To: design team
Subject: kick-off, myoelectric hand for the regional limb-fitting service

The public limb-fitting service is tendering for a left prosthetic hand for adults who have lost the hand below the elbow. They want to dress, cook, carry shopping and work at a desk. The hand is steered by the wearer's own muscle signals and comes with its forearm socket. We plan for 300 a year.

What it must do:
- Pinch small things between fingertip and thumb with at least 15 N, hold a key, carry a bag in a hook, and lie flat.
- Carry 1.5 kg on any one fingertip, and keep its hold without using the battery.
- Close fully within 1 s.
- Hold its set wrist angle against 2 N m. The wearer sets the angle and takes the hand off with the other hand, without tools. A light bump must not release it.
- Take knocks on the backs of the fingers without damage.
- Last a 12-hour day with 300 grasps, then charge from an ordinary 5 V USB-C charger.
- Let the wearer cut the drive even if the software hangs, and let the fingers be opened without power.

Limits:
- No more than 210 mm from wrist to middle fingertip with the hand open, and 95 mm across the palm without the thumb.
- Hand and socket together under 700 g.
- Rain and kitchen splashes, but no immersion.
- Materials against the skin must pass ISO 10993-5 and -10.

The clinics send a scan of each forearm. Upper arms measure 250 to 300 mm round. No two sockets will be alike.

The tender is scored heavily on price, so the works cost must stay under 3,000 euros a set.

We have our own milling, turning, sheet-metal work, welding, painting and an assembly room with an electronics bench. Regular suppliers do casting, plastic and rubber moulding, printing in plastic and metal, stamping, extrusion, gears, springs, heat treatment and circuit boards.

---

**What the hand has to carry**

If the middle joint bends along with the knuckle, about one degree for each, the index pad moves some 90 mm per radian of the knuckle in a pinch. 15 N there asks for 15 × 0.09 = 1.4 N m. Payload, pinch and the 2 N m at the wrist size the metal; 300 a year and the 3,000 euros settle how much of it there is.

**Design decisions**

1. **One motor for four fingers.** A motor in each finger would need 1.4 N m × 1.6 rad/s = 2.2 W at each knuckle, with four gearheads and four drivers. That costs too much, and a finger is only 16 mm wide. One 16 mm gearmotor in the palm moves a yoke, and four 14 mm links run from the yoke to the knuckles. Tendons would be lighter, but they only pull; links also open the fingers.

2. **Thumb and wrist set by hand.** A second drive would add a motor like the first, at 65 g, and its driver. The thumb instead swings to three places over 68° and bends to four notches, which together give pinch, key grip, hook and a nearly flat hand.

3. **A plain lead screw that holds by itself.** A ball screw would need less motor, but the load would drive it back, so it would need a brake. The 1/4-20 thread has a lead angle of about 4° and stays put.
   - Torque: 11 mN m × 6.6 × 0.9 × 46/18 × 0.95 = 159 mN m at the screw.
   - Force: at 29 % screw and 81 % guide efficiency this gives 185 N on the yoke, and 310 N at the driver's 3.5 A limit.
   - Pinch: 185 N × 9.4 mm / 90 mm = 19 N.
   - Thrust: 310 / 0.81 = 383 N, on ball bearings with a static rating of 930 N.

4. **Motor beside the screw.** In line, 58 mm of motor and about 70 mm of screw would put the knuckles near 140 mm. The fingers add 87 mm, which breaks the 210 mm limit. Spur gears of 18 and 46 teeth set the motor 16 mm to the side.

5. **Solid to close, sprung to open.** The nut's flange presses the yoke down directly. It pushes the yoke up through a spring of 28 to 67 N, so a knock from behind folds the fingers, and until they are fully folded the screw sees no more than the spring's force.

6. **Index finger pinned, the others sprung.** The pinch gets the whole force. The other three links hang on plungers with 2.5 mm of give, about 15° at the knuckle, so the fingers settle round an object. Then their seats meet the yoke and the screw holds them too.

7. **Fingers as printed nylon on metal mounts.** A crossed link bends the middle joint from 28° to 118° as the knuckle goes from -20° to 70°. The drive pin bears on 9.7 mm of nylon: 310 / (3 × 9.7) = 11 MPa. All four fingers share one proximal piece; only the outer pieces and the skins differ in length.

8. **Strong aluminium where the force turns.** The yoke's arm to the index finger is 9 × 6.5 mm. At the middle plunger's hole it sees 310 × 18 / 42 = 130 MPa before any rise at corners. Yoke, chassis and thumb sector are 7075-T6; bracket, bearing plate and finger mounts are 6061-T6.

9. **Thumb lock.** At the peak pinch of 32 N, 66 mm from the thumb's joint, the catch tooth at 7.8 mm carries 32 × 66 / 7.8 = 270 N. A button under the skin frees it.

10. **Wrist.** A 24 mm spigot turns in an acetal bush and locks in twelve notches. At about 13 mm radius, 2 N m puts 153 N on the lock's tooth. Pressing the tab 2.2 mm lets the hand turn. A foam buffer then stands in the way, and only a fingertip pushing with some 40 N takes the hand off. A bare tab would let any bump of 2.2 mm free the wrist, so the shell has a ridge on each side of it. The ridges stand 1 mm further out than the tab and 22 mm apart, which lets a fingertip in.

11. **Muscle signals from an armband, by radio.** Electrodes in the socket would need a new layout for every wearer and wires across a turning wrist. Three bought dry electrodes sit on a stretch strap, and the socket stays passive. The strap is 239 mm round inside, so on the 250 to 300 mm arms it must stretch by up to 61 mm; whether its pull and the leads' slack suit that has to be tried.

12. **Power and safety.** A 7.4 V, 750 mAh pack lies behind the chassis. The power switch sets or clears a latch that cuts the motor without the controller. With the hand off the arm, a small screwdriver through the spigot winds the fingers open.

**Making 300 a year**

- Socket, palm shell, finger and thumb bodies, hoop and armband case: PA12 powder printing. It needs no tools, which serves the price, and the socket changes with every scan. Hollow parts need a way out for the powder.
- Skins, knuckle cover and port plug: moulded silicone, soft enough to pull off their cores.
- Chassis, yoke, bracket, bearing plate, mounts and thumb sector: milled, with inside corners that a cutter can reach.
- Lead screw, nut, plungers, bushes, spigot and receiver: turned, then milled where needed.
- Links, index plate and lock plate: laser-cut, then reamed or ground.
- Strap and foam pads: cut from sheet.
- Thumb catch and wrist tab: milled. Gears: hobbed. Springs: coiled. Circuit boards: placed and reflowed.
- Bought: gearmotor, battery, bearings, hardened pins, electrodes, switch, USB-C port, screws.

**Leads**

Battery, motor and encoder each have a lead with its own plug, so none can be swapped. Nothing electric enters a finger or crosses the wrist. Each electrode's lead bows out from the strap, which leaves it slack to stretch.

**Assembly**

1. Build the four fingers on their mounts.
2. Build nut, springs and plungers into the yoke, screw the motor to the bracket, then build yoke and lead screw in between bracket and bearing plate.
3. Screw the drive to the chassis. Fit middle and ring finger first, because the outer drive links would block their pins; then index and little finger.
4. Fit hoop, battery and board, plug in the leads and try the hand in the open.
5. Draw on the skins, then the cover, and roll its lip into the hoop's groove.
6. Pin the thumb into the shell, fit the tab and lower the mechanism in. Put the spigot with its lock on from below, draw all home with the wrist screws and press in the port plug.
7. Screw the receiver into the socket, press the tab and push the hand on. The armband is built by itself.

For service, the wrist screws release the whole mechanism, and a pull tab frees the battery's tape.

**Check against the brief**

- Pinch 15 N: met in the fingertip pinch, 19 N. The pad has an estimated 14.5 N fully open and 9 N at the end of an empty fist.
- Grips: the thumb has places for key and hook, but neither hold is shown. The index finger meets the thumb's pad with its flank, so the force on a key must be worked out, and the hook tested with a bag. Flat hand: missed in part. The open fingers keep 28° of bend at the middle joint, but the knuckle leans 20° back, so their tips lean only 8° toward the palm. The thumb is what stands out: it starts 5° beyond square to the palm, and 68° of swing leave it 90 + 5 - 68 = 27° short of the palm's plane. It must swing that much further, with its root and recess laid out anew.
- 1.5 kg on a fingertip, held without current: to be tested. In the pinch position it asks about 140 N of the yoke at the index finger and 165 N at the longer middle finger. At the end of the fist the crank's arm is only 3 mm, and the middle finger asks 14.7 × 72 / 3 = 353 N. That is over the 310 N used above, so yoke, pins and nylon must be worked out for it.
- Closing in 1 s: to be timed. 12.7 mm at 16 mm/s is 0.8 s, but 0.89 s on the pack's last 6.6 V, before run-up and the skins' drag.
- Wrist 2 N m: to be tested. Safe release: missed in part. A flat bump ends on the ridges beside the tab. A round thing must sink 3.2 mm between them to free the wrist, so it must be under (11.5² + 3.2²) / 3.2 = 45 mm across. A knob or a table's corner can still do it, with only 7 N. The hand then turns but stays on, since taking it off needs some 40 N. The tab must lie deeper between its ridges or resist more before the hand can turn. Whether a wearer can push 40 N and pull with the same hand has to be tried.
- Knocks: to be tested.
- 12 hours, 300 grasps: to be tested. 12 h × 30 mA + 300 × 1.6 s × 2.1 A = 640 of 750 mAh. The armband runs 150 / 10 = 15 h.
- USB-C charging: met, 5 V × 0.7 A = 3.5 W for the pack's 8.4 V × 0.3 A = 2.5 W, but hand and armband each have their own port and need a lead each.
- Drive cut without software: met. Opening without power: missed, since it needs the hand off the arm and a screwdriver. A trapped finger can't wait for that: the lead screw needs a wheel to turn from outside, under a lid that keeps splashes out, and room for both has to be worked out.
- Length 210 mm: met, 187 mm. Breadth 95 mm: met, 86 mm.
- Mass 700 g: estimated at 570 g, to be weighed.
- Splashes: missed. The tab's opening is not sealed and lets water in to the board; it needs a thin silicone cap over the tab, which will stiffen it. How the cap folds has to be worked out and tried: the tab goes 7.4 mm in, and a fold caught in the 0.8 mm gap round it would keep the lock open. The test must also show whether water creeps in at the wrist's seam, through the lock's slot, or at the cuff, which only lies round the fingers. The armband's port is open too and needs a plug.
- Skin contact: to be tested.
- 3,000 euros: not costed. One motor, the hand-set thumb and tool-free nylon serve it.

Trade-offs I accept: the backs of the fingers can't push hard, since the yoke opens on a spring. The bearing plate keeps only 0.7 mm beside the guide rod, where two finger cranks pass. At the peak the rod, its ends taken as hinged 62 mm apart, pushes there with 310 × 29 / 62 = 145 N, so this wall stays open until its stress is worked out. The battery's bay thins the chassis, with an estimated 255 MPa at its edge, to be worked out for fatigue and tested. Pins pressed into nylon will loosen somewhat as it creeps. What I don't accept is that a loose one can slide out and drop a hot pan: a sure hold is missed until stops at their ends are worked out. The bearing plate leaves 0.25 mm beside the drive pins and the skins leave 0.4 mm over the middle pins, too little for a head or a clip. Drive pins 2 mm shorter, shut in by the nylon, would load it with 310 / (3 × 7.7) = 13 MPa.

**A grip that can trap and pins that can slip**

Six changes asked for above aren't yet in the model that follows: the thumb's wider swing, the lead screw's wheel with its lid, the tab's cap, its guard against knobs, the plug for the armband's port and the pins' stops. All six hold up its release.

design.py (build123d, millimetres) builds the pieces and their assembly, and ends with product, the parts list, where each made piece names the folder of its shop programs. Its other words: bodies: what moves as one, the first standing still; joins: how the copies of a body hold; joints: a tree, each at 0 in the pose drawn; stops: copies that meet at the end of a range; loops: pins that close a linkage; couples: gears, screws, belts and cables; followers: pushed along until they touch; springs: their two ends; cables: drawn only; order: each copy with the way it comes from, and how far; show: about six seconds of the product at work; stands: false if it is held, hung or bolted down; mounted: what a wall, door or bench holds; beside: lies by the product; slings: cloth or cord fast to two bodies; bends: pressed aside as the other moves; limbs: a latch, tab or flap that bends as part of its piece; yearly: how many are made in a year; spec: the ratings, loads, sizes and flows of such a product; drives: what moves each axis; tools: tool points with their payload. Part 1 of 4:

FILE: design.py
"""Myoelectric prosthetic hand, left, on its forearm socket.

One gearmotor draws a guided yoke along a lead screw, and four links from the yoke close and open the fingers.
The index finger is pinned to the yoke and makes the pinch; the other three hang on sprung plungers and give to the
shape of what is held. The nut closes the hand solidly and opens it through a spring, so a knock from behind only folds
the fingers. Thumb and wrist are set by hand, and each is locked in notches. An armband with three electrodes sends the
muscle signals by radio.
The hand's frame: z = 0 at the wrist seam, +x out of the palm, -y toward the index finger.
"""

from bisect import bisect
from functools import cache
from itertools import accumulate
from math import acos, atan2, copysign, cos, degrees, hypot, pi, radians, sin, sqrt, tan

from build123d import *


# ---------------------------------------------------------------- socket and wrist
WRIST_R, LEAD_IN = 25, 0.3  # every bore that takes a part has this chamfer
# Each socket is printed from a scan of its wearer's limb; these are the sizes of a middling adult
SOCKET_L, SOCKET_WALL = 210, 2
# z, half width, half depth: widest over the elbow's condyles, and drawn in above them, where two wings carry the arm
SOCKET_ROWS = [(0, WRIST_R, WRIST_R), (-55, 29.7, 29.7), (-110, 34.5, 34.5), (-155, 39.5, 36.5), (-180, 42, 36.5), (-201, 37, 35.5), (-SOCKET_L - 2, 39, 35.5)]
SOCKET_BRIM = [(50, -170), (19, -170, 14), (9, -SOCKET_L, 14), (-23, -SOCKET_L, 14), (-23, -148, 16), (-50, -148)]  # y, z: cut low in the elbow's crook
CUP_R, CUP_Z, CUP_T = 17.3, -23.2, 1.8  # the cup keeps the wrist's metal from the limb, and the bush in its seat
SOCKET_SCREW_Z, SOCKET_SCREW_R, SOCKET_THREAD = -5.5, 25.5, 4.4
SOCKET_SCREW_ANGLES = (6, 126, 246)
RECEIVER_R, RECEIVER_TOP, RECEIVER_SEAT, RECEIVER_END = 23, -3, -13.5, -22
RECEIVER_BORE_R, RECEIVER_HUB_R = 12.25, 16.5
GROOVE_R, GROOVE_TOP, GROOVE_BOTTOM = 21.5, -8, -11.6  # takes the lock's lip
NOTCHES, NOTCH_R = 12, 15
BUSH_R, BUSH_BORE_R, BUSH_FIT = 14, 12.1, 0.08
SPIGOT_R, SPIGOT_BORE, SPIGOT_END, FLANGE_R, FLANGE_Z = 12, 16, -21, 22.7, -2.9
SEAL_Z, SEAL_BORE, SEAL_CORD, SEAL_ROOT, SEAL_GROOVE = -17, 20.5, 2, 20.7, 2.7
INSERT_L = 4
WRIST_SCREWS = [(-11.5, -13.5), (-11.5, 13.5), (17.5, 0)]  # two into the chassis, one into the shell
PEGS, PEG_D, PEG_L = [(-18, -7), (18, 7)], 3, 2.6  # they centre and clock the spigot on the shell
# 7 N on the tab frees the wrist to turn. Then the tab meets a buffer; the hand comes off only when a fingertip presses
# the tab on with some 40 N, to 1.9 below the shell's face. Pressed flush, as by a knob, the lip still holds
LOCK_TURNS_AT, LOCK_BUFFER_AT, LOCK_STROKE = 2.2, 3.6, 7.4
LOCK_T, LOCK_PLAY, BUFFER, BUFFER_Y = 3.8, 0.15, 8, -3.5  # the plate is ground to its thickness
LOCK_BOTTOM, LOCK_LIP_X, LOCK_TOOTH_X, LOCK_POST_X = -11.3, -21.2, -13.9, -19.5
LOCK_SHOULDER, LOCK_ROOM = (-7, 3.6), 0.25  # the end and top of the plate's shoulder, which slides under a roof in the shell's floor; its room there
LOCK_SPRING_X, LOCK_SPRING_Z, LOCK_SLOT = (-8.9, 8.9), -5.5, (-16, 9.8)
POST_AT, POST_HOLE, POST_LEAD_IN = (LOCK_POST_X + LOCK_T / 2, 0), LOCK_T + LOCK_PLAY, 1.2
TAB_X, TAB_W, TAB_Z, TAB_H, TAB_EDGE = (-31, -13), 16.5, 5.45, 6.5, 0.5
TAB_MOUTH_X, TAB_GAP = -22.8, 0.8  # the gap that shows round the tab
# a ridge on each side of the tab, 1 further out than it, keeps flat and large bumps off and lets a fingertip in: x, z, corner radius; from and to across the hand
TAB_RIDGE, TAB_RIDGE_Y = [(-19.5, 3.6), (-32, 3.6, 2), (-32, 14, 2), (-19.5, 28)], (11, 15)

# ---------------------------------------------------------------- palm shell
SHELL_Z, FLOOR_Z, RIM_Z, SHELL_WALL, SHELL_EDGE = 0.3, 5.3, 87, 1.6, 0.7
# z, back, palm, index side, little-finger side, x of the widest line, its skew, fullness of back and of palm
SHELL_ROWS = [
    (SHELL_Z, -25, 25, -25, 25, 0, 0, 2, 2),
    (6, -25.5, 25, -26.5, 26.5, 0.5, 0.2, 2, 2.2),
    (14, -25.6, 25, -29, 29, 2.5, 0.6, 2, 2.7),
    (24, -25.6, 25, -32, 33, 4, 1, 2, 3.3),
    (36, -25.6, 25, -35.5, 35.5, 4, 1.4, 2, 3.6),
    (50, -25.6, 24.5, -38.5, 37.5, 4, 1.5, 2.05, 3.7),
    (64, -25.6, 24.3, -40, 39, 4, 1.3, 2.15, 3.7),
    (76, -25.5, 24, -39.8, 39.3, 4, 1, 2.15, 3.7),
]
BAND_Z, BAND = 77.5, (-25.8, 24.8, -42.3, 43.3, 2, 0.5, 2.35, 3.6)
# The side panels stand out from the wall on a soft bevel. Their back edges are hollow, so each ends in two points.
# z, bearing of the back edge from the palm's middle, height
SIDE_PANEL = [(31.3, 152, 1.7), (36, 146, 1.6), (46, 138.5, 0.8), (57, 137, 0.35), (67, 140, 0.8), (72.5, 145, 1.2), (75.9, 149, 1.2)]
HEEL_PANEL = [(29, 81, 1.4), (34, 81, 1.4), (44, 81, 0.5), (75.9, 81, 0.4)]
PANEL_FRONTS = (87, 50, 30)  # bearings of the front edges: little-finger side, index side, heel
BEVEL_W, TOP_BEVEL_W, BEVEL_SUNK = 4.4, 3, 0.4
BEVEL = [(0, 0), (0.6, 0.7), (1, 1)]  # from its foot in the wall to its crest: share of the width, share of the rise
# beads: bearing, z, width, height
SIDE_STRIP = [(87, 24, 2, 0.1), (85, 32, 6, 0.7), (84, 50, 6.5, 0.8), (84, 75, 6.5, 0.8)]
THUMB_BEAD = [(267, 23, 2.4, 0.1), (265, 34, 4.6, 2.2), (264.5, 52, 6.5, 1.5), (267, 61, 6.5, 1.7), (274.5, 66.3, 6, 1.9),
              (290, 67.5, 5, 1.9), (310, 68, 4.5, 1.8), (338, 68.5, 3, 0.2)]
ARCH = [(-3, 5.6, 5), (-3, 19.5), (-1.3, 19.5), (-2.2, 65.3, 15), (40, 65.3), (40, 5.6)]  # the recess round the thumb, stepped at its foot: x, z, corner radius
ARCH_FLOOR = ((-21, 5), (-33, 62))  # y, z
FLOOR_POCKETS = [[(-5.5, 9, 2), (13, 9, 2), (15, 13, 2), (10, 18.5, 6), (-5.5, 21.5, 2)], [(-6.5, -4.5, 2), (-6.5, -20.5, 2), (-2, -20.5, 2), (-2, -9, 4), (7, -4.5, 1)]]
GUIDE_Y, GUIDE_Z = 30, 55  # slots that steady the chassis
PANEL_X, FLAP_X, FLAP_T, PANEL_Y, SWITCH_Z, PORT_Z = 21.9, 23.8, 1.2, 7, 13.5, 33  # in the heel of the palm, below what the hand holds
BUTTON_D, PORT_WINDOW, PULL_TAB, NAIL_ROOM = 8, (13, 7.4, 1.2), (7, 5), (5, 0.8)  # the window passes a USB-C plug's grip of 12.35 x 6.5
TETHER_AT, LID_OPEN = 9, 120  # the port's lid swings out on its tether, which bends this far above the button
ACCESS_D = 4  # with the hand off the arm, a small screwdriver reaches the lead screw and winds the fingers open without power

# ---------------------------------------------------------------- knuckle cover
COVER_WALL, LIP_Z, LIP_IN, LIP_BEAD, LIP_SQUEEZE = 1.5, 81.5, 0.5, 0.6, 0.15
RING_Z, RING_T, RING_SCREWS, RING_LUG = (80, 86.5), 1.8, [(-18.2, 83), (18.2, 83)], 2  # the hoop is screwed to the chassis
# back x, z; palm x, z; index side, little-finger side; fullness of back and palm; valleys in back and palm; share of the skew
COVER_ROWS = [
    (-22.9, RIM_Z, 21.5, RIM_Z, -38.8, 40.6, 2.5, 3.6, 0, 0, 0),
    (-22.3, 91, 20.9, 90.5, -38.3, 40.2, 2.6, 3.6, 0.6, 0, 0),
    (-20.3, 98, 18.3, 95.5, -37, 39.8, 3, 4.4, 2.6, 0.6, 0.2),
    (-17, 105.5, 16, 100.5, -35.6, 39.6, 3.6, 5.8, 4.2, 1.5, 0.5),
    (-11.8, 112, 14.8, 104.5, -34.4, 39.4, 4.4, 6, 5, 2, 0.8),
    (-6.8, 116, 14.5, 107.5, -33.7, 39.4, 5, 5, 4.8, 3, 1),
]
CUFF = [(-7, 115.5, 14.3, 107, -33.7, 39.4, 5, 5, 4.8, 3, 1), (-3.9, 124, 17.4, 115.5, -33.7, 39.4, 5, 5, 6.4, 6, 1)]
CUFF_STEP = 0.6  # the cuff's lower edge stands out from the dome
# the cuff dips between the fingers, so each has a collar of its own: their heights, and the dips' height, width and corner radii
COLLARS, DIP_H, DIP_W, DIP_CORNERS = (7.7, 6.5, 5.3, 7.7), 1.8, (7, 2.4), (2, 1)
COVER_SKEW, PALM_TAPER = Vector(0.05, 0, -0.05), 0.03  # the cuff drops and thins toward the little finger
RIDGE_HUB = (2, 99)  # x, z
RIDGE = [(-22, 1, 0.3), (-12, 6.5, 1.1), (0, 8, 1.3), (25, 8.5, 1.5), (44, 8.5, 1.7), (56, 7.2, 1.9)]  # angle, width, height
RIDGE_POINTS, RIDGE_TIP = (72, 70, 67, 69), (0.5, 0.6)  # each ends in a point on its collar: its angle; width, height

# ---------------------------------------------------------------- fingers
FINGERS = ("Index", "Middle", "Ring", "Little")
FINGER_PITCH = 18
FINGER_Y = [3 + (k - 1.5) * FINGER_PITCH for k in range(4)]
KNUCKLE_X, KNUCKLE_Z = 0.5, (103.5, 100, 97.5, 94)
PROXIMAL_L, OUTER_L = 37, (42, 52, 47, 36)
LEAN, BEND = 20, 70  # knuckle and middle joint in the pinch
KNUCKLE_RANGE = (-40, 50)
SKIN, SKIN_FROM, FULLNESS, STRETCH = 1.2, 8.5, 2.7, 0.15  # the skins are drawn tight over their cores
PROXIMAL_ROWS = [(SKIN_FROM, -8.7, 8.7, 7.9), (15, -8.7, 8.7, 7.9), (23, -8.5, 8.4, 7.8), (28, -8.2, 7.9, 7.7)]  # along, back, front, half width
KNEE_ROWS = [(-7.9, 35, 7.7, 30.3, 7.7), (-7.1, 41.6, 7.9, 31.3, 7.7), (-2.7, 44.4, 8.4, 32, 7.6), (2.5, 45.1, 9.2, 32.7, 7.5)]  # back x, z, front x, z, half width
KNEE_CREASE = ((-1.4, 44.75, 8.6, 32.2, 7.6), 65)  # its row, and the finger's lean there
OUTER_ROWS = [(0.3, -7.1, 6.3, 7.4), (0.46, -6.4, 5.4, 7.1), (0.59, -5.6, 4.5, 6.6), (0.74, -6.5, 4.8, 6.8), (0.88, -7.4, 2.3, 6.2)]  # share of the length, back, front, half width
TIP_RISE, CREASE = 4.4, (1.8, 0.35)  # the crease round each joint of the fingers and the thumb: width, depth
CORE_HALF, CORE_FROM, SHOULDER, LUG_T, SIDE_PLAY = 7, 5, 9, 5, 0.2
CHEEK_R, KNEE_R, CROOK_R, CROOK, PIN_D, PIN_PLAY = 6.2, 5.8, 3.9, (10, 156), 3, 0.05  # all six pins of a finger are hardened
TIGHT, DOWEL_FIT = 0.05, 0.02  # seats for dowels are this much under size, in nylon and in metal; each dowel is pressed flush
KNEE_HALF, KNEE_TONGUE, LEDGE, LEDGE_R = 6, 6, (195, 220), 3.6  # the outer piece's tongue, and the ledge that stops it straightening further
KNEE_LIP = (2.8, 4.9)  # the opening in the back of the tongue's slot: half its depth and height
LINK_T, LINK_HALF, LINK_EYE_R, LINK_SLOT = 1.5, 1.3, 2.9, 1.8
FIXED_CRANK, FIXED_CRANK_AT, OUTER_CRANK, OUTER_CRANK_AT = 6.5, -45, 6.5, 25  # crossed four-bar; the link's arm about the middle pin stays over 4.2
CRANK_BOSS_R, CRANK_BOSS_W = 3.2, 8
DRIVE_CRANK, DRIVE_CRANK_AT, DRIVE_LUG_R, DRIVE_LUG_W = 9.5, 78, 3.5, 12  # on the proximal piece
DRIVE_LUG_EDGE, DRIVE_ROOT = 1.5, (10.5, 8.8, 3)  # the lug's shoulders are rounded under the cover; the hollow at its root: x, z, radius
CRANK_BACK, CRANK_BACK_LEAN = (4.2, 1.8), 134  # between the cheeks the crank ends clear of the mount: x, z of its corner, and the leaning of its lower edge
DRIVE_LINK_L, DRIVE_LINK_T, DRIVE_EYE_R, DRIVE_SLOT = 14, 2, 2.8, 2.3
MOUNT_SCREWS, MOUNT_TOP, MOUNT_SLOT_Z, MOUNT_FOOT = (-6.5, -14), -3, -3.3, (-4.2, -18.5)  # from the knuckle

# ---------------------------------------------------------------- chassis and drive
CHASSIS_X, WEB_T, RAIL_T, KEY_DEPTH = -8, 2.5, 7, 0.4
RAIL_Y, CHASSIS_Y, GEAR_WINDOW = (16.3, 18.7), 33.4, (14.2, 0.7)  # the window's half width, and its room above and below the teeth
SMALL_THREAD, LEG_THREAD, BOARD_THREAD, RING_THREAD = 4.8, 6.8, 3.8, 4.8  # depths of M2.5, M3 and M2
SCREW_AT, ROD_AT, ROD_D, ROD_L, ROD_SEAT, ROD_VENT, JOURNAL_ROOM = (0.5, 5), (9.5, 3), 4, 67, 5.6, 2.5, 4.4
LEAD_D, LEAD, NECK_D, JOURNAL_D, END_FLOAT, SLIDE_PLAY = 6.35, 1.27, 4.8, 3.99, 0.1, 0.05  # 1/4-20 UNC
DRIVER_SLOT = (0.6, 1.2)  # across the screw's lower end: width, depth
THRUST, THRUST_SUNK, THRUST_ROOM, DRIVE_BUSH = (4, 9, 4), 0.3, 10, (4.03, 5.5, 4)  # F4-9M and 0404: bore, outside, width
MODULE, TEETH, PINION_TEETH, BACKLASH, GEAR_Z, GEAR_W, HUB_H = 0.5, 46, 18, 0.05, 18, 3, 4
HUB_D, PINION_HUB_D, SHAFT_D, SHAFT_FLAT = 8, 7.5, 3, 1.1
MOTOR_D, MOTOR_L, MOTOR_Z, MOTOR_PITCH, MOTOR_PILOT, ENCODER = 16, 52, 23, 11, 6, (12, 6)
BRACKET_Z, BRACKET_Y, BRACKET_SCREWS = (20, 29), (-5, 12.4), [(-2.5, 23.5), (9.8, 23.5)]
BRACKET_FRONT, POST_D = 12.8, 4.6  # the board touches only two round posts, which stand where it has no copper
PLATE_Z, PLATE_T, PLATE_Y, PLATE_SCREWS_Y, PLATE_ROWS = 80.8, 10, (-2.6, 9.2), (-0.2, 6.8), 5.6
PLATE_FRONT, PLATE_NOSE, OIL_HOLE, OIL_AT = 4.7, (16.5, 7.2), 1.5, (0.5, 4)  # the nose, its end and width, holds the rod and the cover's hoop
CRANK_ROOMS, CRANK_PLAY = {"Middle": (1, 10.3, 88.2), "Ring": (-1.5, 12.3, 85.7)}, 0.25  # rebates in the plate for two fingers' cranks: from x, to x, z
YOKE_X, BEAM_H, STEM_W, FOOT_H, PAD_HALF, FORK_W, MOTOR_ROOM, YOKE_CORNER = (4.5, 13.5), 6.5, 8.2, 7, 3.6, 6, 0.5, 2.8
NUT_D, NUT_LUG, NUT_FLANGE, NUT_LEAD_IN, NUT_THREAD = 9, (12.2, 4.5), (14, 2), 0.8, 9  # the nut slides in the yoke's lower lug
NUT_SLEEVE, NUT_RELIEF, SPRING_LUG = (8.4, 6.6), (8.5, 1), (7, 3)  # its sleeve guides the spring: outside, bore; the relief under its flange; the upper lug's hole and thickness
FOLD, FOLD_COIL = 12.5, (11.1, 1.2)  # 28 to 67 N, or 2 to 6 N on the back of a fingertip, from open to fist; outside, wire
MAGNET_Y, MAGNET_RISE, MAGNET_HOLE = 8.6, 2.8, (3.1, 2)
PULL_X, HEAD_D, HEAD_ABOVE, HEAD_BELOW, PLUNGER_D, PLUNGER_THREAD = 9, 6.4, 3, 4, 3, (2, 5)  # the head is measured from the link's lower pin
GIVE, GIVE_SPRING = 2.5, (6.8, 1.2, 12.5)  # 22 to 82 N over 15 degrees of a knuckle; outside, wire, fitted length
SLEEVE_D, SEAT_T, SEAT_FLATS = 4.2, 1.4, 5.5
# two 503048 cells in their wrap; swollen by a tenth, the pack is still 0.5 clear of the shell
BATTERY, BATTERY_Y, BATTERY_Z, BAY_DEPTH, BAY_PLAY = (10.4, 30.4, 50), -0.5, 29.5, 1.3, (0.3, 0.8)  # the bay's play at its sides and ends
PAD_T, PAD_TAB, PAD_TAB_Y = 0.3, (5, 8), -10
BOARD_X, BOARD_T, BOARD_PARTS = 15, 1, 5.5  # the yoke passes 1.5 behind it, and the port's legs end within its thickness
BOARD = [(-1, 8.5, 2), (16, 8.5, 2), (26, 22, 2), (26, 63, 2), (10, 63, 1), (10, 66, 1), (1.6, 66, 1), (1.6, 63, 1), (-3.4, 63, 2), (-3.4, 23, 2)]  # y, z, corner radius
BOARD_SCREWS = [(-0.6, 24.5), (15, 24.5)]
STAY_X, STAY_Y, STAY_Z, STAY_SLOT = (14, 18.2), (2.3, 9.3), 63.2, (1.25, 3.2)  # a leg of the hoop, in whose slot the board's top stands
SWITCH_BODY, SWITCH_H = (6.6, 6, 3.4), 4.3  # Omron B3S-1000
# no two of the board's sockets are alike: z, ways, pitch
SOCKETS, SOCKET_Y, LEADS_Y = {"battery": (30.4, 5, 1.2), "motor": (38.8, 4, 1.2), "encoder": (46.7, 4, 1)}, 22.8, 30

# ---------------------------------------------------------------- thumb
THUMB_AT, THUMB_TILT, THUMB_HEADING, THUMB_SWING, THUMB_LIFT = (13.5, -16, 5.6), 7, 5, 68, 2.3
THUMB_RISE, THUMB_SEAM, THUMB_KNEE, THUMB_TUCK = 37, 58.5, 65.5, 4.2
# The bend has four notches, the swing three places. Opposed, the thumb pinches large things at 0, and at TIP_PINCH its tip meets the index pad.
# In the middle place, at KEY_GRIP, the index closes with its flank against the thumb's pad. Straight and fully aside it leaves the hand flat, or a hook.
THUMB_NOTCHES = THUMB_STRAIGHT, _, TIP_PINCH, KEY_GRIP = -46, 0, 18, 36
THUMB_RANGE = (THUMB_STRAIGHT, KEY_GRIP)
# The root swells toward the index side and the back, and more so toward its top, until it fills the shell's arch.
# x, index side, little-finger side, bottom, top, widest line, fullness below and above; at the top: reach toward the back, swell
BASE_ROWS = [(-10.9, -6.8, -3.8, 3, 52, 28, 2.6, 2.6, 6.1, 3), (-10.5, -8.4, -0.8, 1, 55, 28, 4.5, 4, 5.9, 3.7), (-9.4, -9.9, 3.4, 0, 56.8, 28, 8, 5, 4.7, 4.7),
             (-7.6, -10.9, 7.2, 0, 57.2, 27, 8, 5.5, 3, 5.4), (-4, -11.2, 10.2, 0, 57.3, 26, 8, 4.6, 1.2, 5.3), (0, -11.3, 11, 0, 57.2, 24, 8, 3.6, 0, 4.4),
             (6, -11.5, 11.3, 0, 56, 21, 7, 2.5, 0, 2.5), (12, -11.9, 11.9, 0, 50.5, 19, 5.5, 2, 0, 0.7), (17, -12.1, 12.1, 0, 46, 19, 3.7, 1.9, 0, 0),
             (24, -12.2, 12.2, 2.9, 43.5, 21, 2.9, 2.1, 0, 0), (32, -12.2, 12.2, 8.4, 43.6, 25, 2.7, 2.5, 0, 0),
             (40, -12.2, 12.2, 14.2, 46.5, 30.2, 2.7, 2.7, 0, 0), (57, -12.2, 12.2, 27, 59, 43, 2.7, 2.7, 0, 0)]
FLAT_RUN_OUT = (15, 25, 20)  # on the index side the flat curves out into the root: from x, at this angle, with this radius
BASE_FLAT, SEAM_STEP = 11.4, (2, 8)  # half the width over the flats on its flanks; there the seam steps back: depth, half width
BASE_TOP, RECESS_R, RECESS_FLARE, RECESS_WALL = 57, 11.5, 1.7, 1.3
# The room for the root's swell is an arc about the pivot that ends in two lobes: z, reach and radius of each lobe; their bearings
ROOT_ROOM, ROOT_LOBES = [(-3, 11.7, 2.8, 1, 9.6), (50, 10.2, 9.7, 5.8, 10), (BASE_TOP + THUMB_LIFT, 10.2, 9.7, 5.8, 9.4)], (155, 118)
SPRING_ROOM, ROOT_REBATE = (3.8, 53.5), (100, 188, 10.6, 41)  # the wall steps round the middle finger's spring: radius, z; the root's rebate for it: bearings, radius, z
SWING_RIB, SWING_RIB_R, SWING_RIB_Z = (100, 118), 9.2, (22, 30)  # it ends the swing over the outer holes of the index plate
THUMB_MOUTH = (11.1, 9.9)  # half depth and half width of the skin where it leaves the base
# pad x, z; back x, z; half width
THUMB_ROWS = [(42.6, 47.7, 59.6, 32.5, 10.1), (44, 51.5, 62.8, 40, 10.2), (45.7, 57, 63.9, 50, 9.8), (46.4, 63.5, 66.1, 59, 10),
              (47.8, 71, 67.7, 67, 10), (52, 79, 68.7, 75, 9.3), (51.8, 87, 70.9, 84, 9.8), (51.2, 95, 69.6, 94, 9.4), (52.3, 105.2, 70.2, 103.5, 8.4)]
THUMB_TIP, THUMB_CREASE = (64, 114.7), ((44.8, 53.7, 63.3, 44.3, 10), 12)  # the crease above the knee: its row, and the thumb's lean there
PIVOT_D, PIVOT_L, PIVOT_FROM, THUMB_BUSH_D, THUMB_BUSH_L, UPPER_BUSH_Z = 4, 70, -4, 6, 6, 39
SPUR_D, SPUR_DEPTH, SPUR_PLAY, SPUR_R, SPUR_AT, INDEX_T, INDEX_R = 3, 14.2, 0.1, 7.5, 159, 2, 10.8
BASE_WALL, BASE_HOLLOW, CORE_WALL = 2.4, (6, 37), 1.8  # the hollow runs from this row to this length along the base
# The thumb bends on a notched sector that is pinned into the base. A sprung catch in the core locks it in each notch;
# 7 N on a button under the skin of the thumb's back lifts it. At the peak pinch its tooth carries 270 N
KNUCKLE_R, KNUCKLE_HALF, THUMB_PIN_D, SECTOR_T, SECTOR_PLAY = 8.4, 8, 4, 4, 0.15
TANG_W, TANG_FROM, TANG_PINS, TANG_PIN_L, STOP_R, STOP_HALF = 12, 37.5, (41, 51), 20, 6.6, 12
TOOTH_AT, TOOTH_R, TOOTH_TIP, TOOTH_W, TOOTH_TAPER, TOOTH_PLAY = -40, 7.8, 7.5, 1.15, 5, 0.02  # its load runs through the catch's pin
CATCH_ARM, CATCH_HUB_R, TOOTH_ROOT_R, CATCH_TURN, CATCH_TAIL = 10.5, 3, 0.8, 16, (20.5, 25.5, -3)  # the tail: from, to and across the thumb
BUTTON_ACROSS, DISH_R, DISH_DEPTH, CATCH_SPRING = -10, 7, 3.2, (3.6, 0.4, 8.5)  # the spring: outside, wire, fitted length

# ---------------------------------------------------------------- armband
ARMBAND_AT, STRAP_W, STRAP_T, STRAP_SQUEEZE = (-95, 30), 32, 1.5, 0.2
STRAP_FLATS, STRAP_R, STRAP_END = (44, 22), 17, 10
ELECTRODE, ELECTRODE_FLANGE, ELECTRODE_BARS, ELECTRODE_GRIP = (14, 20, 5, 2), (18, 26, 1.5, 3), (12, 3, 0.5, 8), 0.15  # across, along, height; corner or pitch
CASE_DEPTH, CASE_WALL, CASE_CORNER, CASE_EDGE, LID_T, LID_LIP, LID_PLAY = 12.6, 1.3, 4, 1.2, 1.8, 0.6, 0.3
CASE_SCREWS, CASE_BOSS_D, LID_POST_D = [(x, y) for x in (-16.5, 16.5) for y in (-10.5, 10.5)], 6.4, 4.6
BAND_BOARD, BAND_BOARD_Z, CELL, CELL_Y = (38.4, 28.8, 3), -5, (25, 20, 4.2), 3  # the cell is a 402025; it lies clear of the radio's aerial, and 1 clear of the port's legs
BAND_PORT = (9.4, 4.2)  # the notch for a USB-C socket of 8.94 x 3.26
BAND_SOCKETS, CELL_SOCKET = [(14.6, -3.5), (14.6, 3.5), (-14.6, -3.5)], (-14.8, 3.5)
BAND_LEAD_D, BAND_LEAD_Z, BAND_LEAD_BOW = 1.4, -2, 8

BALL_D, BALL_AT, BALL_AWAY = 27, (58.5, -25, 125.2), 100

# ---------------------------------------------------------------- sizes that follow from these
BOTTOM = (Align.CENTER, Align.CENTER, Align.MIN)
TOP = (Align.CENTER, Align.CENTER, Align.MAX)
SIDE = Plane.XZ  # the side view: x to the right, z up, its normal toward -y
BACK_X = CHASSIS_X - WEB_T
UNDER_SKIN = SKIN - STRETCH
KEY_X = CHASSIS_X - KEY_DEPTH
BUFFER_BACK = TAB_X[1] + LOCK_BUFFER_AT + BUFFER
CHEEK_Y = LUG_T / 2 + SIDE_PLAY
ROOF_Z = BASE_TOP + THUMB_LIFT
THUMB = Pos(*THUMB_AT) * Rot(THUMB_TILT, 0, 0) * Rot(0, 0, THUMB_HEADING)


def polar(r, angle, centre=(0, 0)):
    return centre[0] + r * cos(radians(angle)), centre[1] + r * sin(radians(angle))


def leaning(r, angle, centre=(0, 0)):
    """A point of the side view, at an angle from upright toward the palm."""
    return polar(r, 90 - angle, centre)


def bent(front, along):
    """A point of the outer finger piece, in the side view of the proximal one."""
    return leaning(front, BEND + 90, leaning(along, BEND, (0, PROXIMAL_L)))


def on_base(along, across=0):
    """A point of the thumb's side view, along its base and across it toward the pad."""
    return polar(across, THUMB_RISE + 90, polar(along, THUMB_RISE))


def on_thumb(along, across=0, turn=0):
    """A point of the same view, from the knee along the thumb, or along a line turned from it toward the pad, and across that line."""
    way = THUMB_RISE + THUMB_BEND + turn
    return polar(across, way + 90, polar(along, way, KNEE))


def side(point, y=0):
    return Vector(point[0], y, point[1])


def pull_z(knuckle):
    """The height of a drive link's lower pin above the knuckle, at this turn of the knuckle from the pinch."""
    x, z = leaning(DRIVE_CRANK, LEAN + DRIVE_CRANK_AT + knuckle)
    return z - sqrt(DRIVE_LINK_L**2 - (PULL_X - KNUCKLE_X - x) ** 2)


DRIVE_PIN, PULL_PIN = leaning(DRIVE_CRANK, LEAN + DRIVE_CRANK_AT), (PULL_X - KNUCKLE_X, pull_z(0))
DRIVE_LINK_LEAN = degrees(atan2(DRIVE_PIN[0] - PULL_PIN[0], DRIVE_PIN[1] - PULL_PIN[1]))
GRIP_RANGE = [pull_z(0) - pull_z(a) for a in KNUCKLE_RANGE]
PULL_Z = [z + pull_z(0) for z in KNUCKLE_Z]
SEAT_Z = [z - HEAD_BELOW for z in PULL_Z]
YOKE_FOOT, YOKE_TOP = BRACKET_Z[1] + GRIP_RANGE[1], SEAT_Z[1]
NOSE_Z = YOKE_TOP - GRIP_RANGE[0]
BAY_X = BACK_X + BAY_DEPTH
MOTOR_AT = (SCREW_AT[0], SCREW_AT[1] + MODULE * (TEETH + PINION_TEETH) / 2)
FIXED_PIN = leaning(FIXED_CRANK, FIXED_CRANK_AT)
MIDDLE_PIN = leaning(PROXIMAL_L, LEAN)
OUTER_PIN = leaning(OUTER_CRANK, LEAN + BEND + OUTER_CRANK_AT, MIDDLE_PIN)
LINK_L = hypot(OUTER_PIN[0] - FIXED_PIN[0], OUTER_PIN[1] - FIXED_PIN[1])
LINK_LEAN = degrees(atan2(OUTER_PIN[0] - FIXED_PIN[0], OUTER_PIN[1] - FIXED_PIN[1]))
KNEE = on_base(THUMB_KNEE)
THUMB_BEND = -THUMB_RANGE[0]
CATCH_PIN, BUTTON_ALONG = on_thumb(TOOTH_R, CATCH_ARM, TOOTH_AT), sum(CATCH_TAIL[:2]) / 2
CATCH_SEAT = on_thumb(BUTTON_ALONG, CATCH_TAIL[2])


def middle_turn(knuckle):
    """How far the link has turned the middle joint from the pinch, at this turn of the knuckle."""
    x, z = leaning(FIXED_CRANK, FIXED_CRANK_AT - LEAN - knuckle, (0, -PROXIMAL_L))
    corner = acos((OUTER_CRANK**2 + x * x + z * z - LINK_L**2) / (2 * OUTER_CRANK * hypot(x, z)))
    return degrees(atan2(x, z)) % 360 - degrees(corner) - BEND - OUTER_CRANK_AT


# ================================================================ sketches
def outline(corners, plane=Plane.XY):
    """A polygon of (x, y) or (x, y, corner radius)."""
    with BuildSketch() as sketch:
        Polygon(*[c[:2] for c in corners], align=None)
        for corner in corners:
            if len(corner) > 2:
                fillet(sketch.vertices().sort_by_distance((*corner[:2], 0))[0], corner[2])
    return plane * sketch.face()


def belt(wheels, plane=Plane.XY):
    """What a belt encloses that runs anticlockwise round (x, y, radius); a negative radius is a hollow, 0 a corner."""
    runs = []
    for (x0, y0, r0), (x1, y1, r1) in zip(wheels, wheels[1:] + wheels[:1]):
        out = degrees(atan2(y1 - y0, x1 - x0) - acos((r0 - r1) / hypot(x1 - x0, y1 - y0)))
        runs.append((polar(r0, out, (x0, y0)), polar(r1, out, (x1, y1))))
    edges = []
    for (a, b), (c, _) in zip(runs, runs[1:] + runs[:1]):
        edges.append(Edge.make_line(a, b))
        if hypot(b[0] - c[0], b[1] - c[1]) > 1e-6:
            edges.append(Edge.make_tangent_arc(b, Vector(b) - Vector(a), c))
    return plane * Face(Wire(edges))


def at_y(y):
    """The side view at this y; an extrusion from it runs toward -y."""
    return SIDE.offset(-y)


def at_x(x):
    """The view from the palm at this x (y to the right, z up); an extrusion from it runs toward +x."""
    return Plane.YZ.offset(x)


def at_z(z):
    return Plane.XY.offset(z)


def even(rows, count, sizes):
    """Rows at even steps of their first sizes, on curves that pass through the given ones and never overshoot them."""
    steps = [sqrt(sum((u - v) ** 2 for u, v in zip(a[:sizes], b[:sizes]))) for a, b in zip(rows, rows[1:])]
    rates = [[(v - u) / h for u, v in zip(a, b)] for a, b, h in zip(rows, rows[1:], steps)]
    slopes = [rates[0], *([2 * p * q / (p + q) if p * q > 0 else 0 for p, q in zip(a, b)] for a, b in zip(rates, rates[1:])), rates[-1]]
    marks, out = [0, *accumulate(steps)], []
    for i in range(count):
        run = i * marks[-1] / (count - 1)
        k = min(bisect(marks, run), len(steps)) - 1
        t, h = (run - marks[k]) / steps[k], steps[k]
        out.append([(1 + 2 * t) * (1 - t) ** 2 * a + t * (1 - t) ** 2 * h * p + t * t * (3 - 2 * t) * b + t * t * (t - 1) * h * q
                    for a, b, p, q in zip(rows[k], rows[k + 1], slopes[k], slopes[k + 1])])
    return out


def spaced(points, count):
    """count + 1 points at even distances along a fine polyline."""
    run = [0, *accumulate((b - a).length for a, b in zip(points, points[1:]))]
    spots = [(bisect(run, s := run[-1] * k / count) - 1, s) for k in range(1, count)]
    return [points[0], *(points[i] + (points[i + 1] - points[i]) * ((s - run[i]) / (run[i + 1] - run[i])) for i, s in spots), points[-1]]


def closed(halves):
    """A section from two (points, directions at their ends); a third edge keeps a loft from turning it over."""
    a, b = (Edge.make_spline(points, leads, parameters=list(range(len(points))), scale=False) for points, leads in halves)
    return Face(Wire([a, b.trim(0, 0.3), b.trim(0.3, 1)]))


def oval(centre, across, halves, count=12, drawn=Vector):
    """A section of two halves (reach, fullness): fullness 2 is an ellipse, 6 nearly square. drawn moves each of its points."""
    turns, sides = [k * pi / 120 for k in range(121)], []
    for way, (reach, n) in zip((1, -1), halves):
        points = spaced([centre + across * (way * copysign(abs(cos(t)) ** (2 / n), cos(t))) + reach * round(sin(t), 9) ** (2 / n) for t in turns], count)
        lead, first, last = reach.normalized() * (points[1] - points[0]).length, points[0], points[-1]
        sides.append(([drawn(point) for point in points], [drawn(first + lead) - drawn(first), drawn(last) - drawn(last + lead)]))
    return closed(sides)


def shell_section(z, back, palm, y0, y1, widest, skew, n_back, n_palm, wall=0):
    across = Vector(skew, (y1 - y0) / 2 - wall, 0)
    return oval(Vector(widest, (y0 + y1) / 2, z), across, [(Vector(back + wall - widest, 0, 0), n_back), (Vector(palm - wall - widest, 0, 0), n_palm)])


def cover_section(x0, z0, x1, z1, y0, y1, n_back, n_palm, valley_back, valley_palm, skew, wall=0):
    """Four lobes, one round each finger."""
    reach, half, sides = Vector(x1 - x0, 0, z1 - z0) / 2, (y1 - y0) / 2 - wall, []
    centre, depth = Vector(x0, (y0 + y1) / 2, z0) + reach, reach.length - wall
    for way, n, valley in ((-1, n_back, valley_back), (1, n_palm, valley_palm)):
        unit, ys = reach.normalized() * way, [FINGER_Y[0] + k * FINGER_PITCH / 6 - centre.Y for k in range(19)]
        lobes = [Vector(y, depth * (1 - abs(y / half) ** n) ** (1 / n) - valley * (0, 0.08, 0.42, 1, 0.42, 0.08)[k % 6]) for k, y in enumerate(ys)]
        flank = [Vector(half * cos(k * pi / 400) ** (2 / n), depth * sin(k * pi / 400) ** (2 / n)) for k in range(200)]
        first = spaced([Vector(-p.X, p.Y) for p in flank if -p.X < ys[0]] + lobes[:1], 6)
        last = spaced(lobes[-1:] + [p for p in flank[::-1] if p.X > ys[-1]], 6)
        taper = unit * (PALM_TAPER * max(way, 0) / depth)
        points = [centre + Vector(0, p.X, 0) + unit * p.Y + (COVER_SKEW - taper * p.Y) * (skew * (p.X + centre.Y - FINGER_Y[0])) for p in first + lobes[1:-1] + last]
        sides.append((points, [unit * (end * (first[1] - first[0]).length) for end in (1, -1)]))
    return closed(sides)


def seat_section(z, inset):
    """The outline in which cover and shell meet."""
    x0, _, x1, _, *rest = COVER_ROWS[0]
    return cover_section(x0, z, x1, z, *rest, inset)


def limb_section(x0, z0, x1, z1, half, inset=0):
    middle = Vector(x1 - x0, 0, z1 - z0) / 2
    reach = middle - middle.normalized() * inset
    return oval(Vector(x0, 0, z0) + middle, Vector(0, half - inset, 0), [(-reach, FULLNESS), (reach, FULLNESS)], 8)


def limb(rows, tip=None, wall=0, count=36):
    """Sections of a finger or thumb through rows (x, z of one side; x, z of the other; half width), domed at the tip."""
    inner = []
    for x0, z0, x1, z1, half in rows:
        a, b = Vector(x0, 0, z0), Vector(x1, 0, z1)
        inner.append((a + (b - a).normalized() * wall, b - (b - a).normalized() * wall, half - wall))
    if tip:
        a, b, half = inner[-1]
        middle = (a + b) / 2
        nose = side(tip) - middle
        for share in (0.85, 0.6, 0.35, 0.12):
            centre = middle + (nose - nose.normalized() * wall) * sqrt(1 - share**2)
            inner.append((centre + (a - middle) * share, centre + (b - middle) * share, half * share))
    return [limb_section(*row) for row in even([(a.X, a.Z, b.X, b.Z, half) for a, b, half in inner], count, 5)]


def crease(row, lean=None):
    """The ring that cuts a crease round a finger or the thumb at one of its rows; lean is the limb's, where the row is not square to it."""
    width, depth = CREASE
    waist, outside, wide = (limb_section(*row, inset) for inset in (depth, -depth, -3))
    way = (side(leaning(1, lean)) if lean else waist.normal_at()) * width
    with BuildPart() as groove:
        loft([Pos(way * k) * wide for k in (-1, 1)], ruled=True)
        loft([Pos(-way) * outside, waist, Pos(way) * outside], ruled=True, mode=Mode.SUBTRACT)
    return groove.part


def leaves(body, axis):
    """The point at which a ray from inside leaves the body, and the normal there."""
    return max(body.find_intersection_points(axis), key=lambda hit: (hit[0] - axis.position).dot(axis.direction))


def bead(body, rays, sunk, crest):
    """Sections of a ridge that follows the body's surface, where rays (axis, width, height) leave it."""
    hits = [leaves(body, axis) for axis, _, _ in rays]
    sections = []
    for k, ((point, normal), (_, width, height)) in enumerate(zip(hits, rays)):
        way = hits[min(k + 1, len(hits) - 1)][0] - hits[max(k - 1, 0)][0]
        across = way.cross(normal).normalized()
        up = across.cross(way).normalized()
        foot, top = width / 2 + 0.2, width / 2 * crest
        sections.append(Face(Wire.make_polygon([point + across * u + up * v for u, v in ((-foot, -sunk), (foot, -sunk), (top, height), (-top, height))])))
    return sections


# ================================================================ socket and wrist
def radial(angle, r, z):
    """A place on the outside of a round piece, its z pointing outward."""
    return Rot(0, 0, angle) * Pos(r, 0, z) * Rot(0, 90, 0)


def seat(d, depth, lead=LEAD_IN):
    """A bore downward from z = 0, with its lead-in."""
    with BuildPart() as room:
        revolve(outline([(0, 0), (d / 2 + lead, 0), (d / 2, -lead), (d / 2, -depth), (0, -depth)], SIDE), Axis.Z)
    return room.part


def from_below(x, y, z):
    """A place whose z points down."""
    return Pos(x, y, z) * Rot(180, 0, 0)


def sunk_sizes(d):
    """Countersink and drill for an ISO 10642 screw."""
    return round(2.24 * d + 0.1, 2), {2: 2.4, 2.5: 2.9, 3: 3.4}[d]


def sunk_hole(d, depth):
    """The room for such a screw, downward from z = 0."""
    head, hole = (size / 2 for size in sunk_sizes(d))
    with BuildPart() as room:
        revolve(outline([(0, 1), (head, 1), (head, 0), (hole, hole - head), (hole, -depth), (0, -depth)], SIDE), Axis.Z)
    return room.part


def socket_sections(wall=0):
    return [Face(Wire.make_ellipse(width - wall, depth - wall, at_z(z))) for z, width, depth in even(SOCKET_ROWS, 15, 1)]


def make_socket():
    bore, under = RECEIVER_R + 0.1, RECEIVER_SEAT - CUP_T
    with BuildPart() as limb_room:
        loft(socket_sections(SOCKET_WALL))
        split(bisect_by=at_z(under), keep=Keep.BOTTOM)
        revolve(outline([(0, CUP_Z - CUP_T), (CUP_R + CUP_T, CUP_Z - CUP_T, 3), (CUP_R + CUP_T, under + 1), (0, under + 1)], SIDE), Axis.Z, mode=Mode.SUBTRACT)
    with BuildPart() as socket:
        loft(socket_sections())
        add(limb_room.part, mode=Mode.SUBTRACT)
        extrude(outline([(-50, 1), (50, 1), *SOCKET_BRIM], at_x(-50)), 100, dir=(1, 0, 0), mode=Mode.INTERSECT)
        revolve(outline([(0, CUP_Z), (CUP_R, CUP_Z, 1.2), (CUP_R, RECEIVER_SEAT), (bore, RECEIVER_SEAT), (bore, RECEIVER_TOP - 0.5), (bore + 0.4, 0),
                         (WRIST_R - 0.4, 0), (WRIST_R + 0.6, -1), (WRIST_R + 0.6, 1), (0, 1)], SIDE), Axis.Z, mode=Mode.SUBTRACT)
        with Locations(*[radial(a, SOCKET_SCREW_R, SOCKET_SCREW_Z) for a in SOCKET_SCREW_ANGLES]):
            add(sunk_hole(3, 4), mode=Mode.SUBTRACT)
    return socket.part


def notch_sketch(angle):
    half = (LOCK_T + LOCK_PLAY) / 2
    return outline([(10, -half), (NOTCH_R, -half, 1.05), (NOTCH_R, half, 1.05), (10, half)], at_z(RECEIVER_TOP).rotated((0, 0, angle)))


def make_wrist_receiver():
    with BuildPart() as receiver:
        revolve(outline([(RECEIVER_BORE_R, GROOVE_TOP), (RECEIVER_BORE_R, RECEIVER_TOP - 0.6), (RECEIVER_BORE_R + 0.6, RECEIVER_TOP),
                         (RECEIVER_R, RECEIVER_TOP), (RECEIVER_R, RECEIVER_SEAT + 0.4), (RECEIVER_R - 0.4, RECEIVER_SEAT),
                         (RECEIVER_HUB_R, RECEIVER_SEAT), (RECEIVER_HUB_R, RECEIVER_END), (BUSH_R + 0.4, RECEIVER_END), (BUSH_R, RECEIVER_END + 0.4),
                         (BUSH_R, GROOVE_BOTTOM), (GROOVE_R, GROOVE_BOTTOM), (GROOVE_R, GROOVE_TOP)], SIDE), Axis.Z)
        extrude([notch_sketch(k * 360 / NOTCHES) for k in range(NOTCHES)], GROOVE_TOP - RECEIVER_TOP, dir=(0, 0, 1), mode=Mode.SUBTRACT)
        with Locations(*[radial(a, RECEIVER_R, SOCKET_SCREW_Z) for a in SOCKET_SCREW_ANGLES]):
            add(tapped_hole(3, SOCKET_THREAD), mode=Mode.SUBTRACT)
    return receiver.part


def make_wrist_bush():
    r, top = BUSH_R + BUSH_FIT / 2, GROOVE_BOTTOM - 0.1
    with BuildPart() as bush:
        revolve(outline([(BUSH_BORE_R, RECEIVER_END - 1), (r + 1.5, RECEIVER_END - 1), (r + 1.5, RECEIVER_END), (r, RECEIVER_END), (r, top - 0.4),
                         (r - 0.4, top), (BUSH_BORE_R + 0.6, top), (BUSH_BORE_R, top - 1.2)], SIDE), Axis.Z)
    return bush.part


def lock_slot_sketch():
    half = (LOCK_T + LOCK_PLAY) / 2
    return outline([(LOCK_SLOT[0], -half, 1.6), (LOCK_SLOT[1], -half, 1.6), (LOCK_SLOT[1], half, 1.6), (LOCK_SLOT[0], half, 1.6)], at_z(SHELL_Z))


def make_wrist_spigot():
    root, groove = SEAL_ROOT / 2, SEAL_GROOVE / 2
    with BuildPart() as spigot:
        revolve(outline([(0, SHELL_Z), (FLANGE_R, SHELL_Z), (FLANGE_R, FLANGE_Z), (SPIGOT_R, FLANGE_Z), (SPIGOT_R, SEAL_Z + groove), (root, SEAL_Z + groove),
                         (root, SEAL_Z - groove), (SPIGOT_R, SEAL_Z - groove), (SPIGOT_R, SPIGOT_END + 0.8), (SPIGOT_R - 0.8, SPIGOT_END),
                         (SPIGOT_BORE / 2, SPIGOT_END), (SPIGOT_BORE / 2, RECEIVER_SEAT), (0, RECEIVER_SEAT)], SIDE), Axis.Z)
        extrude(lock_slot_sketch(), SHELL_Z - LOCK_BOTTOM + 0.05, dir=(0, 0, -1), mode=Mode.SUBTRACT)
        with Locations(*[from_below(x, y, FLANGE_Z + 0.1) for x, y in WRIST_SCREWS]):
            add(sunk_hole(3, 4), mode=Mode.SUBTRACT)
        with Locations(*[(x, y, SHELL_Z) for x, y in PEGS]):
            add(seat(PEG_D + 0.2, SHELL_Z - FLANGE_Z), mode=Mode.SUBTRACT)
        with Locations((*SCREW_AT, SHELL_Z)):
            Cylinder(ACCESS_D / 2, SHELL_Z - RECEIVER_SEAT, align=TOP, mode=Mode.SUBTRACT)
    return spigot.part


def make_lock_plate():
    post, top, peak = LOCK_POST_X + LOCK_T, SHELL_Z - 2 * LOCK_PLAY, TAB_Z + TAB_H - 0.5
    heel, prong = LOCK_SPRING_X[0], LOCK_SLOT[1] - LOCK_STROKE - 1.6
    with BuildPart() as plate:
        extrude(outline([(LOCK_LIP_X, LOCK_BOTTOM, 0.6), (prong, LOCK_BOTTOM, 0.6), (prong, LOCK_SPRING_Z - 2, 0.6), (heel, LOCK_SPRING_Z - 2),
                         (heel, LOCK_SPRING_Z + 2), (prong, LOCK_SPRING_Z + 2, 0.6), (prong, top, 0.6), (LOCK_SHOULDER[0], top),
                         (*LOCK_SHOULDER, 0.6), (post, LOCK_SHOULDER[1]), (post, peak, 1.2), (LOCK_POST_X, peak, 1.2),
                         (LOCK_POST_X, SHELL_Z + LOCK_PLAY), (LOCK_TOOTH_X, SHELL_Z + LOCK_PLAY), (LOCK_TOOTH_X, GROOVE_TOP - LOCK_PLAY),
                         (LOCK_LIP_X, GROOVE_TOP - LOCK_PLAY)], SIDE), LOCK_T / 2, both=True)
    return plate.part


def make_lock_buffer():  # cellular polyurethane of 500 kg/m3, 28 N at the end of the tab's stroke
    with BuildPart() as buffer:
        with BuildSketch():
            RectangleRounded(BUFFER, BUFFER, 0.5)
        extrude(amount=BUFFER)
    return buffer.part


def tab_sketch(z):
    return outline([(TAB_X[0], -TAB_W / 2, 2.5), (TAB_X[1], -TAB_W / 2, 1), (TAB_X[1], TAB_W / 2, 1), (TAB_X[0], TAB_W / 2, 2.5)], at_z(z))

def make_tab():
    with BuildPart() as tab:
        extrude(tab_sketch(TAB_Z), TAB_H, dir=(0, 0, 1))
        chamfer(tab.edges().group_by(Axis.Z)[0] + tab.edges().group_by(Axis.Z)[-1], TAB_EDGE)
        with BuildSketch(at_z(TAB_Z)), Locations(POST_AT):  # takes the lock's post
            Rectangle(POST_HOLE, POST_HOLE)
        extrude(amount=TAB_H, mode=Mode.SUBTRACT)
        with Locations(from_below(*POST_AT, TAB_Z)):
            add(seat(LOCK_T, TAB_H, POST_LEAD_IN), mode=Mode.SUBTRACT)
    return tab.part


# ================================================================ palm shell and knuckle cover
def sector(a0, a1, inner, z):
    """Part of a ring about the thumb's pivot, reaching out into the wall of its recess."""
    with BuildSketch(at_z(z)) as sketch:
        Circle(sum(ROOT_ROOM[1][1:3]))
        Circle(inner, mode=Mode.SUBTRACT)
        add(outline([(0, 0), *[polar(25, a0 + (a1 - a0) * k / 3) for k in range(4)]]), mode=Mode.INTERSECT)
    return sketch.sketch


def root_section(z, reach, radius, last_reach, last_radius, wall):
    return belt([(*polar(last_reach, ROOT_LOBES[1]), last_radius + wall), (*polar(reach, ROOT_LOBES[0]), radius + wall), (0, 0, reach + radius + wall - 0.1),
                 (*polar(30, -THUMB_SWING), RECESS_R + wall)], at_z(z))


def thumb_room(wall=0):
    """What the thumb's base sweeps, in its own frame."""
    r, floor, roof = RECESS_R + wall, ROOT_ROOM[0][0], ROOF_Z + wall
    with BuildPart() as room:
        extrude(belt([(0, 0, r), (*polar(50, -THUMB_SWING), r + RECESS_FLARE), (50, 0, r + RECESS_FLARE)], at_z(floor)), roof - floor, dir=(0, 0, 1))
        loft([root_section(z + wall * (z == ROOF_Z), *sizes, wall) for z, *sizes in ROOT_ROOM], ruled=True)
        with Locations(THUMB.inverse() * Pos(PULL_X, FINGER_Y[1], SPRING_ROOM[1] - RECESS_WALL + wall)):
            Cylinder(SPRING_ROOM[0] + RECESS_WALL - wall, 30, align=BOTTOM, mode=Mode.SUBTRACT)
        if not wall:
            split(bisect_by=at_z(-0.3))
            extrude(sector(*SWING_RIB, SWING_RIB_R, SWING_RIB_Z[0]), SWING_RIB_Z[1] - SWING_RIB_Z[0], mode=Mode.SUBTRACT)
    return room.part


def arch_room(wall=0):
    """The shallow recess beside the thumb."""
    (y0, z0), (y1, z1) = ARCH_FLOOR
    with BuildPart() as room:
        with BuildSketch(SIDE):
            add(outline(ARCH))
            if wall:
                offset(amount=wall)
        extrude(amount=60)
        split(bisect_by=Plane((0, y0 + wall, z0), z_dir=(0, z1 - z0, y0 - y1)), keep=Keep.BOTTOM)
    return room.part


def index_plate_sketch(z, play=0):
    holes = [polar(SPUR_R, SPUR_AT - k * THUMB_SWING / 2) for k in (2, 1, 0)]
    rim = INDEX_R - SPUR_R + play
    return belt([(0, 0, 3.6 + play), *[(x, y, rim) for x, y in holes]], at_z(z))


def shell_room():
    """The inside of the shell, less the walls and bosses that stand in it."""
    with BuildPart() as room:
        loft([shell_section(*row, SHELL_WALL) for row in even(SHELL_ROWS, 14, 1)])
        split(bisect_by=at_z(FLOOR_Z))
        add(THUMB * thumb_room(RECESS_WALL), mode=Mode.SUBTRACT)
        add(arch_room(SHELL_WALL), mode=Mode.SUBTRACT)
        with Locations(THUMB * Pos(0, 0, ROOF_Z + 1)):  # boss for the thumb's pivot
            Cylinder(5, PIVOT_FROM + PIVOT_L - ROOF_Z - 1, align=BOTTOM, mode=Mode.SUBTRACT)
        with Locations((-24, 0, 0)):  # guide for the tab
            Box(15, TAB_W + 3.2, TAB_Z + TAB_H + 1.6, align=BOTTOM, mode=Mode.SUBTRACT)
        with Locations((BUFFER_BACK, BUFFER_Y + BUFFER / 2, 0)):  # wall behind the tab's buffer, tied to the thumb's recess
            Box(4, BUFFER + 6, FLOOR_Z + BUFFER, align=(Align.MIN, Align.MAX, Align.MIN), mode=Mode.SUBTRACT)
        with Locations(*[(BACK_X + 0.75, way * (GUIDE_Y + 5.8), GUIDE_Z - 4) for way in (-1, 1)]):  # guides for the chassis
            Box(6.5, 16, 15, align=BOTTOM, mode=Mode.SUBTRACT)
        top = PORT_Z + PORT_WINDOW[1] / 2 + PULL_TAB[1] + NAIL_ROOM[0] + 3  # boss for port and switch
        extrude(outline([(-10, 0), (PANEL_Y + 10, 0), (PANEL_Y + 10, top, 5), (-10, top)], at_x(PANEL_X)), 12, dir=(1, 0, 0), mode=Mode.SUBTRACT)
    return room.part


def window_sketch(grow=0):
    """The port's window; x runs across the hand, y up it from the button."""
    width, height, corner = PORT_WINDOW
    with BuildSketch() as sketch, Locations((0, PORT_Z - SWITCH_Z)):
        RectangleRounded(width + 2 * grow, height + 2 * grow, max(corner + grow, 0.4))
    return sketch.sketch


def flap_sketch(play=0):
    """The button's cap, the tether, the lid of the port and its pull tab."""
    rise = PORT_Z - SWITCH_Z
    with BuildSketch() as sketch:
        Circle(BUTTON_D / 2 + 1.2 + play)
        Rectangle(4 + 2 * play, rise, align=(Align.CENTER, Align.MIN))
        add(window_sketch(1.2 + play))
        with Locations((0, rise)):
            RectangleRounded(PULL_TAB[0] + 2 * play, PORT_WINDOW[1] / 2 + PULL_TAB[1] + play, 2, align=(Align.CENTER, Align.MIN))
    return sketch.sketch


def panel(skin, rows, front, way=1):
    """A raised panel on the shell's wall, with a mitred bevel all round; way -1 puts it on the index side."""
    (low, *_), (high, *_), fine, layers = rows[0], rows[-1], even(rows, 401, 1), []
    for share, rise in BEVEL:
        inset, grid = share * BEVEL_W, []
        for k in range(11):
            z, back, height = fine[round(400 * (inset + (high - low - inset - share * TOP_BEVEL_W) * k / 10) / (high - low))]
            a0, a1 = back - degrees(inset / WRIST_R), front + degrees(inset / BAND[3])
            hits = [leaves(skin, Axis((0, 0, z), (*polar(1, way * (a0 + (a1 - a0) * j / 9)), 0))) for j in range(10)]
            grid.append([point + normal * (rise * (height + BEVEL_SUNK) - BEVEL_SUNK) for point, normal in hits])
        layers.append(Face.make_surface_from_array_of_points(grid))
    return Solid(Shell([layers[0], *Shell.make_loft([layer.outer_wire() for layer in layers]).faces(), layers[-1]])).fix()
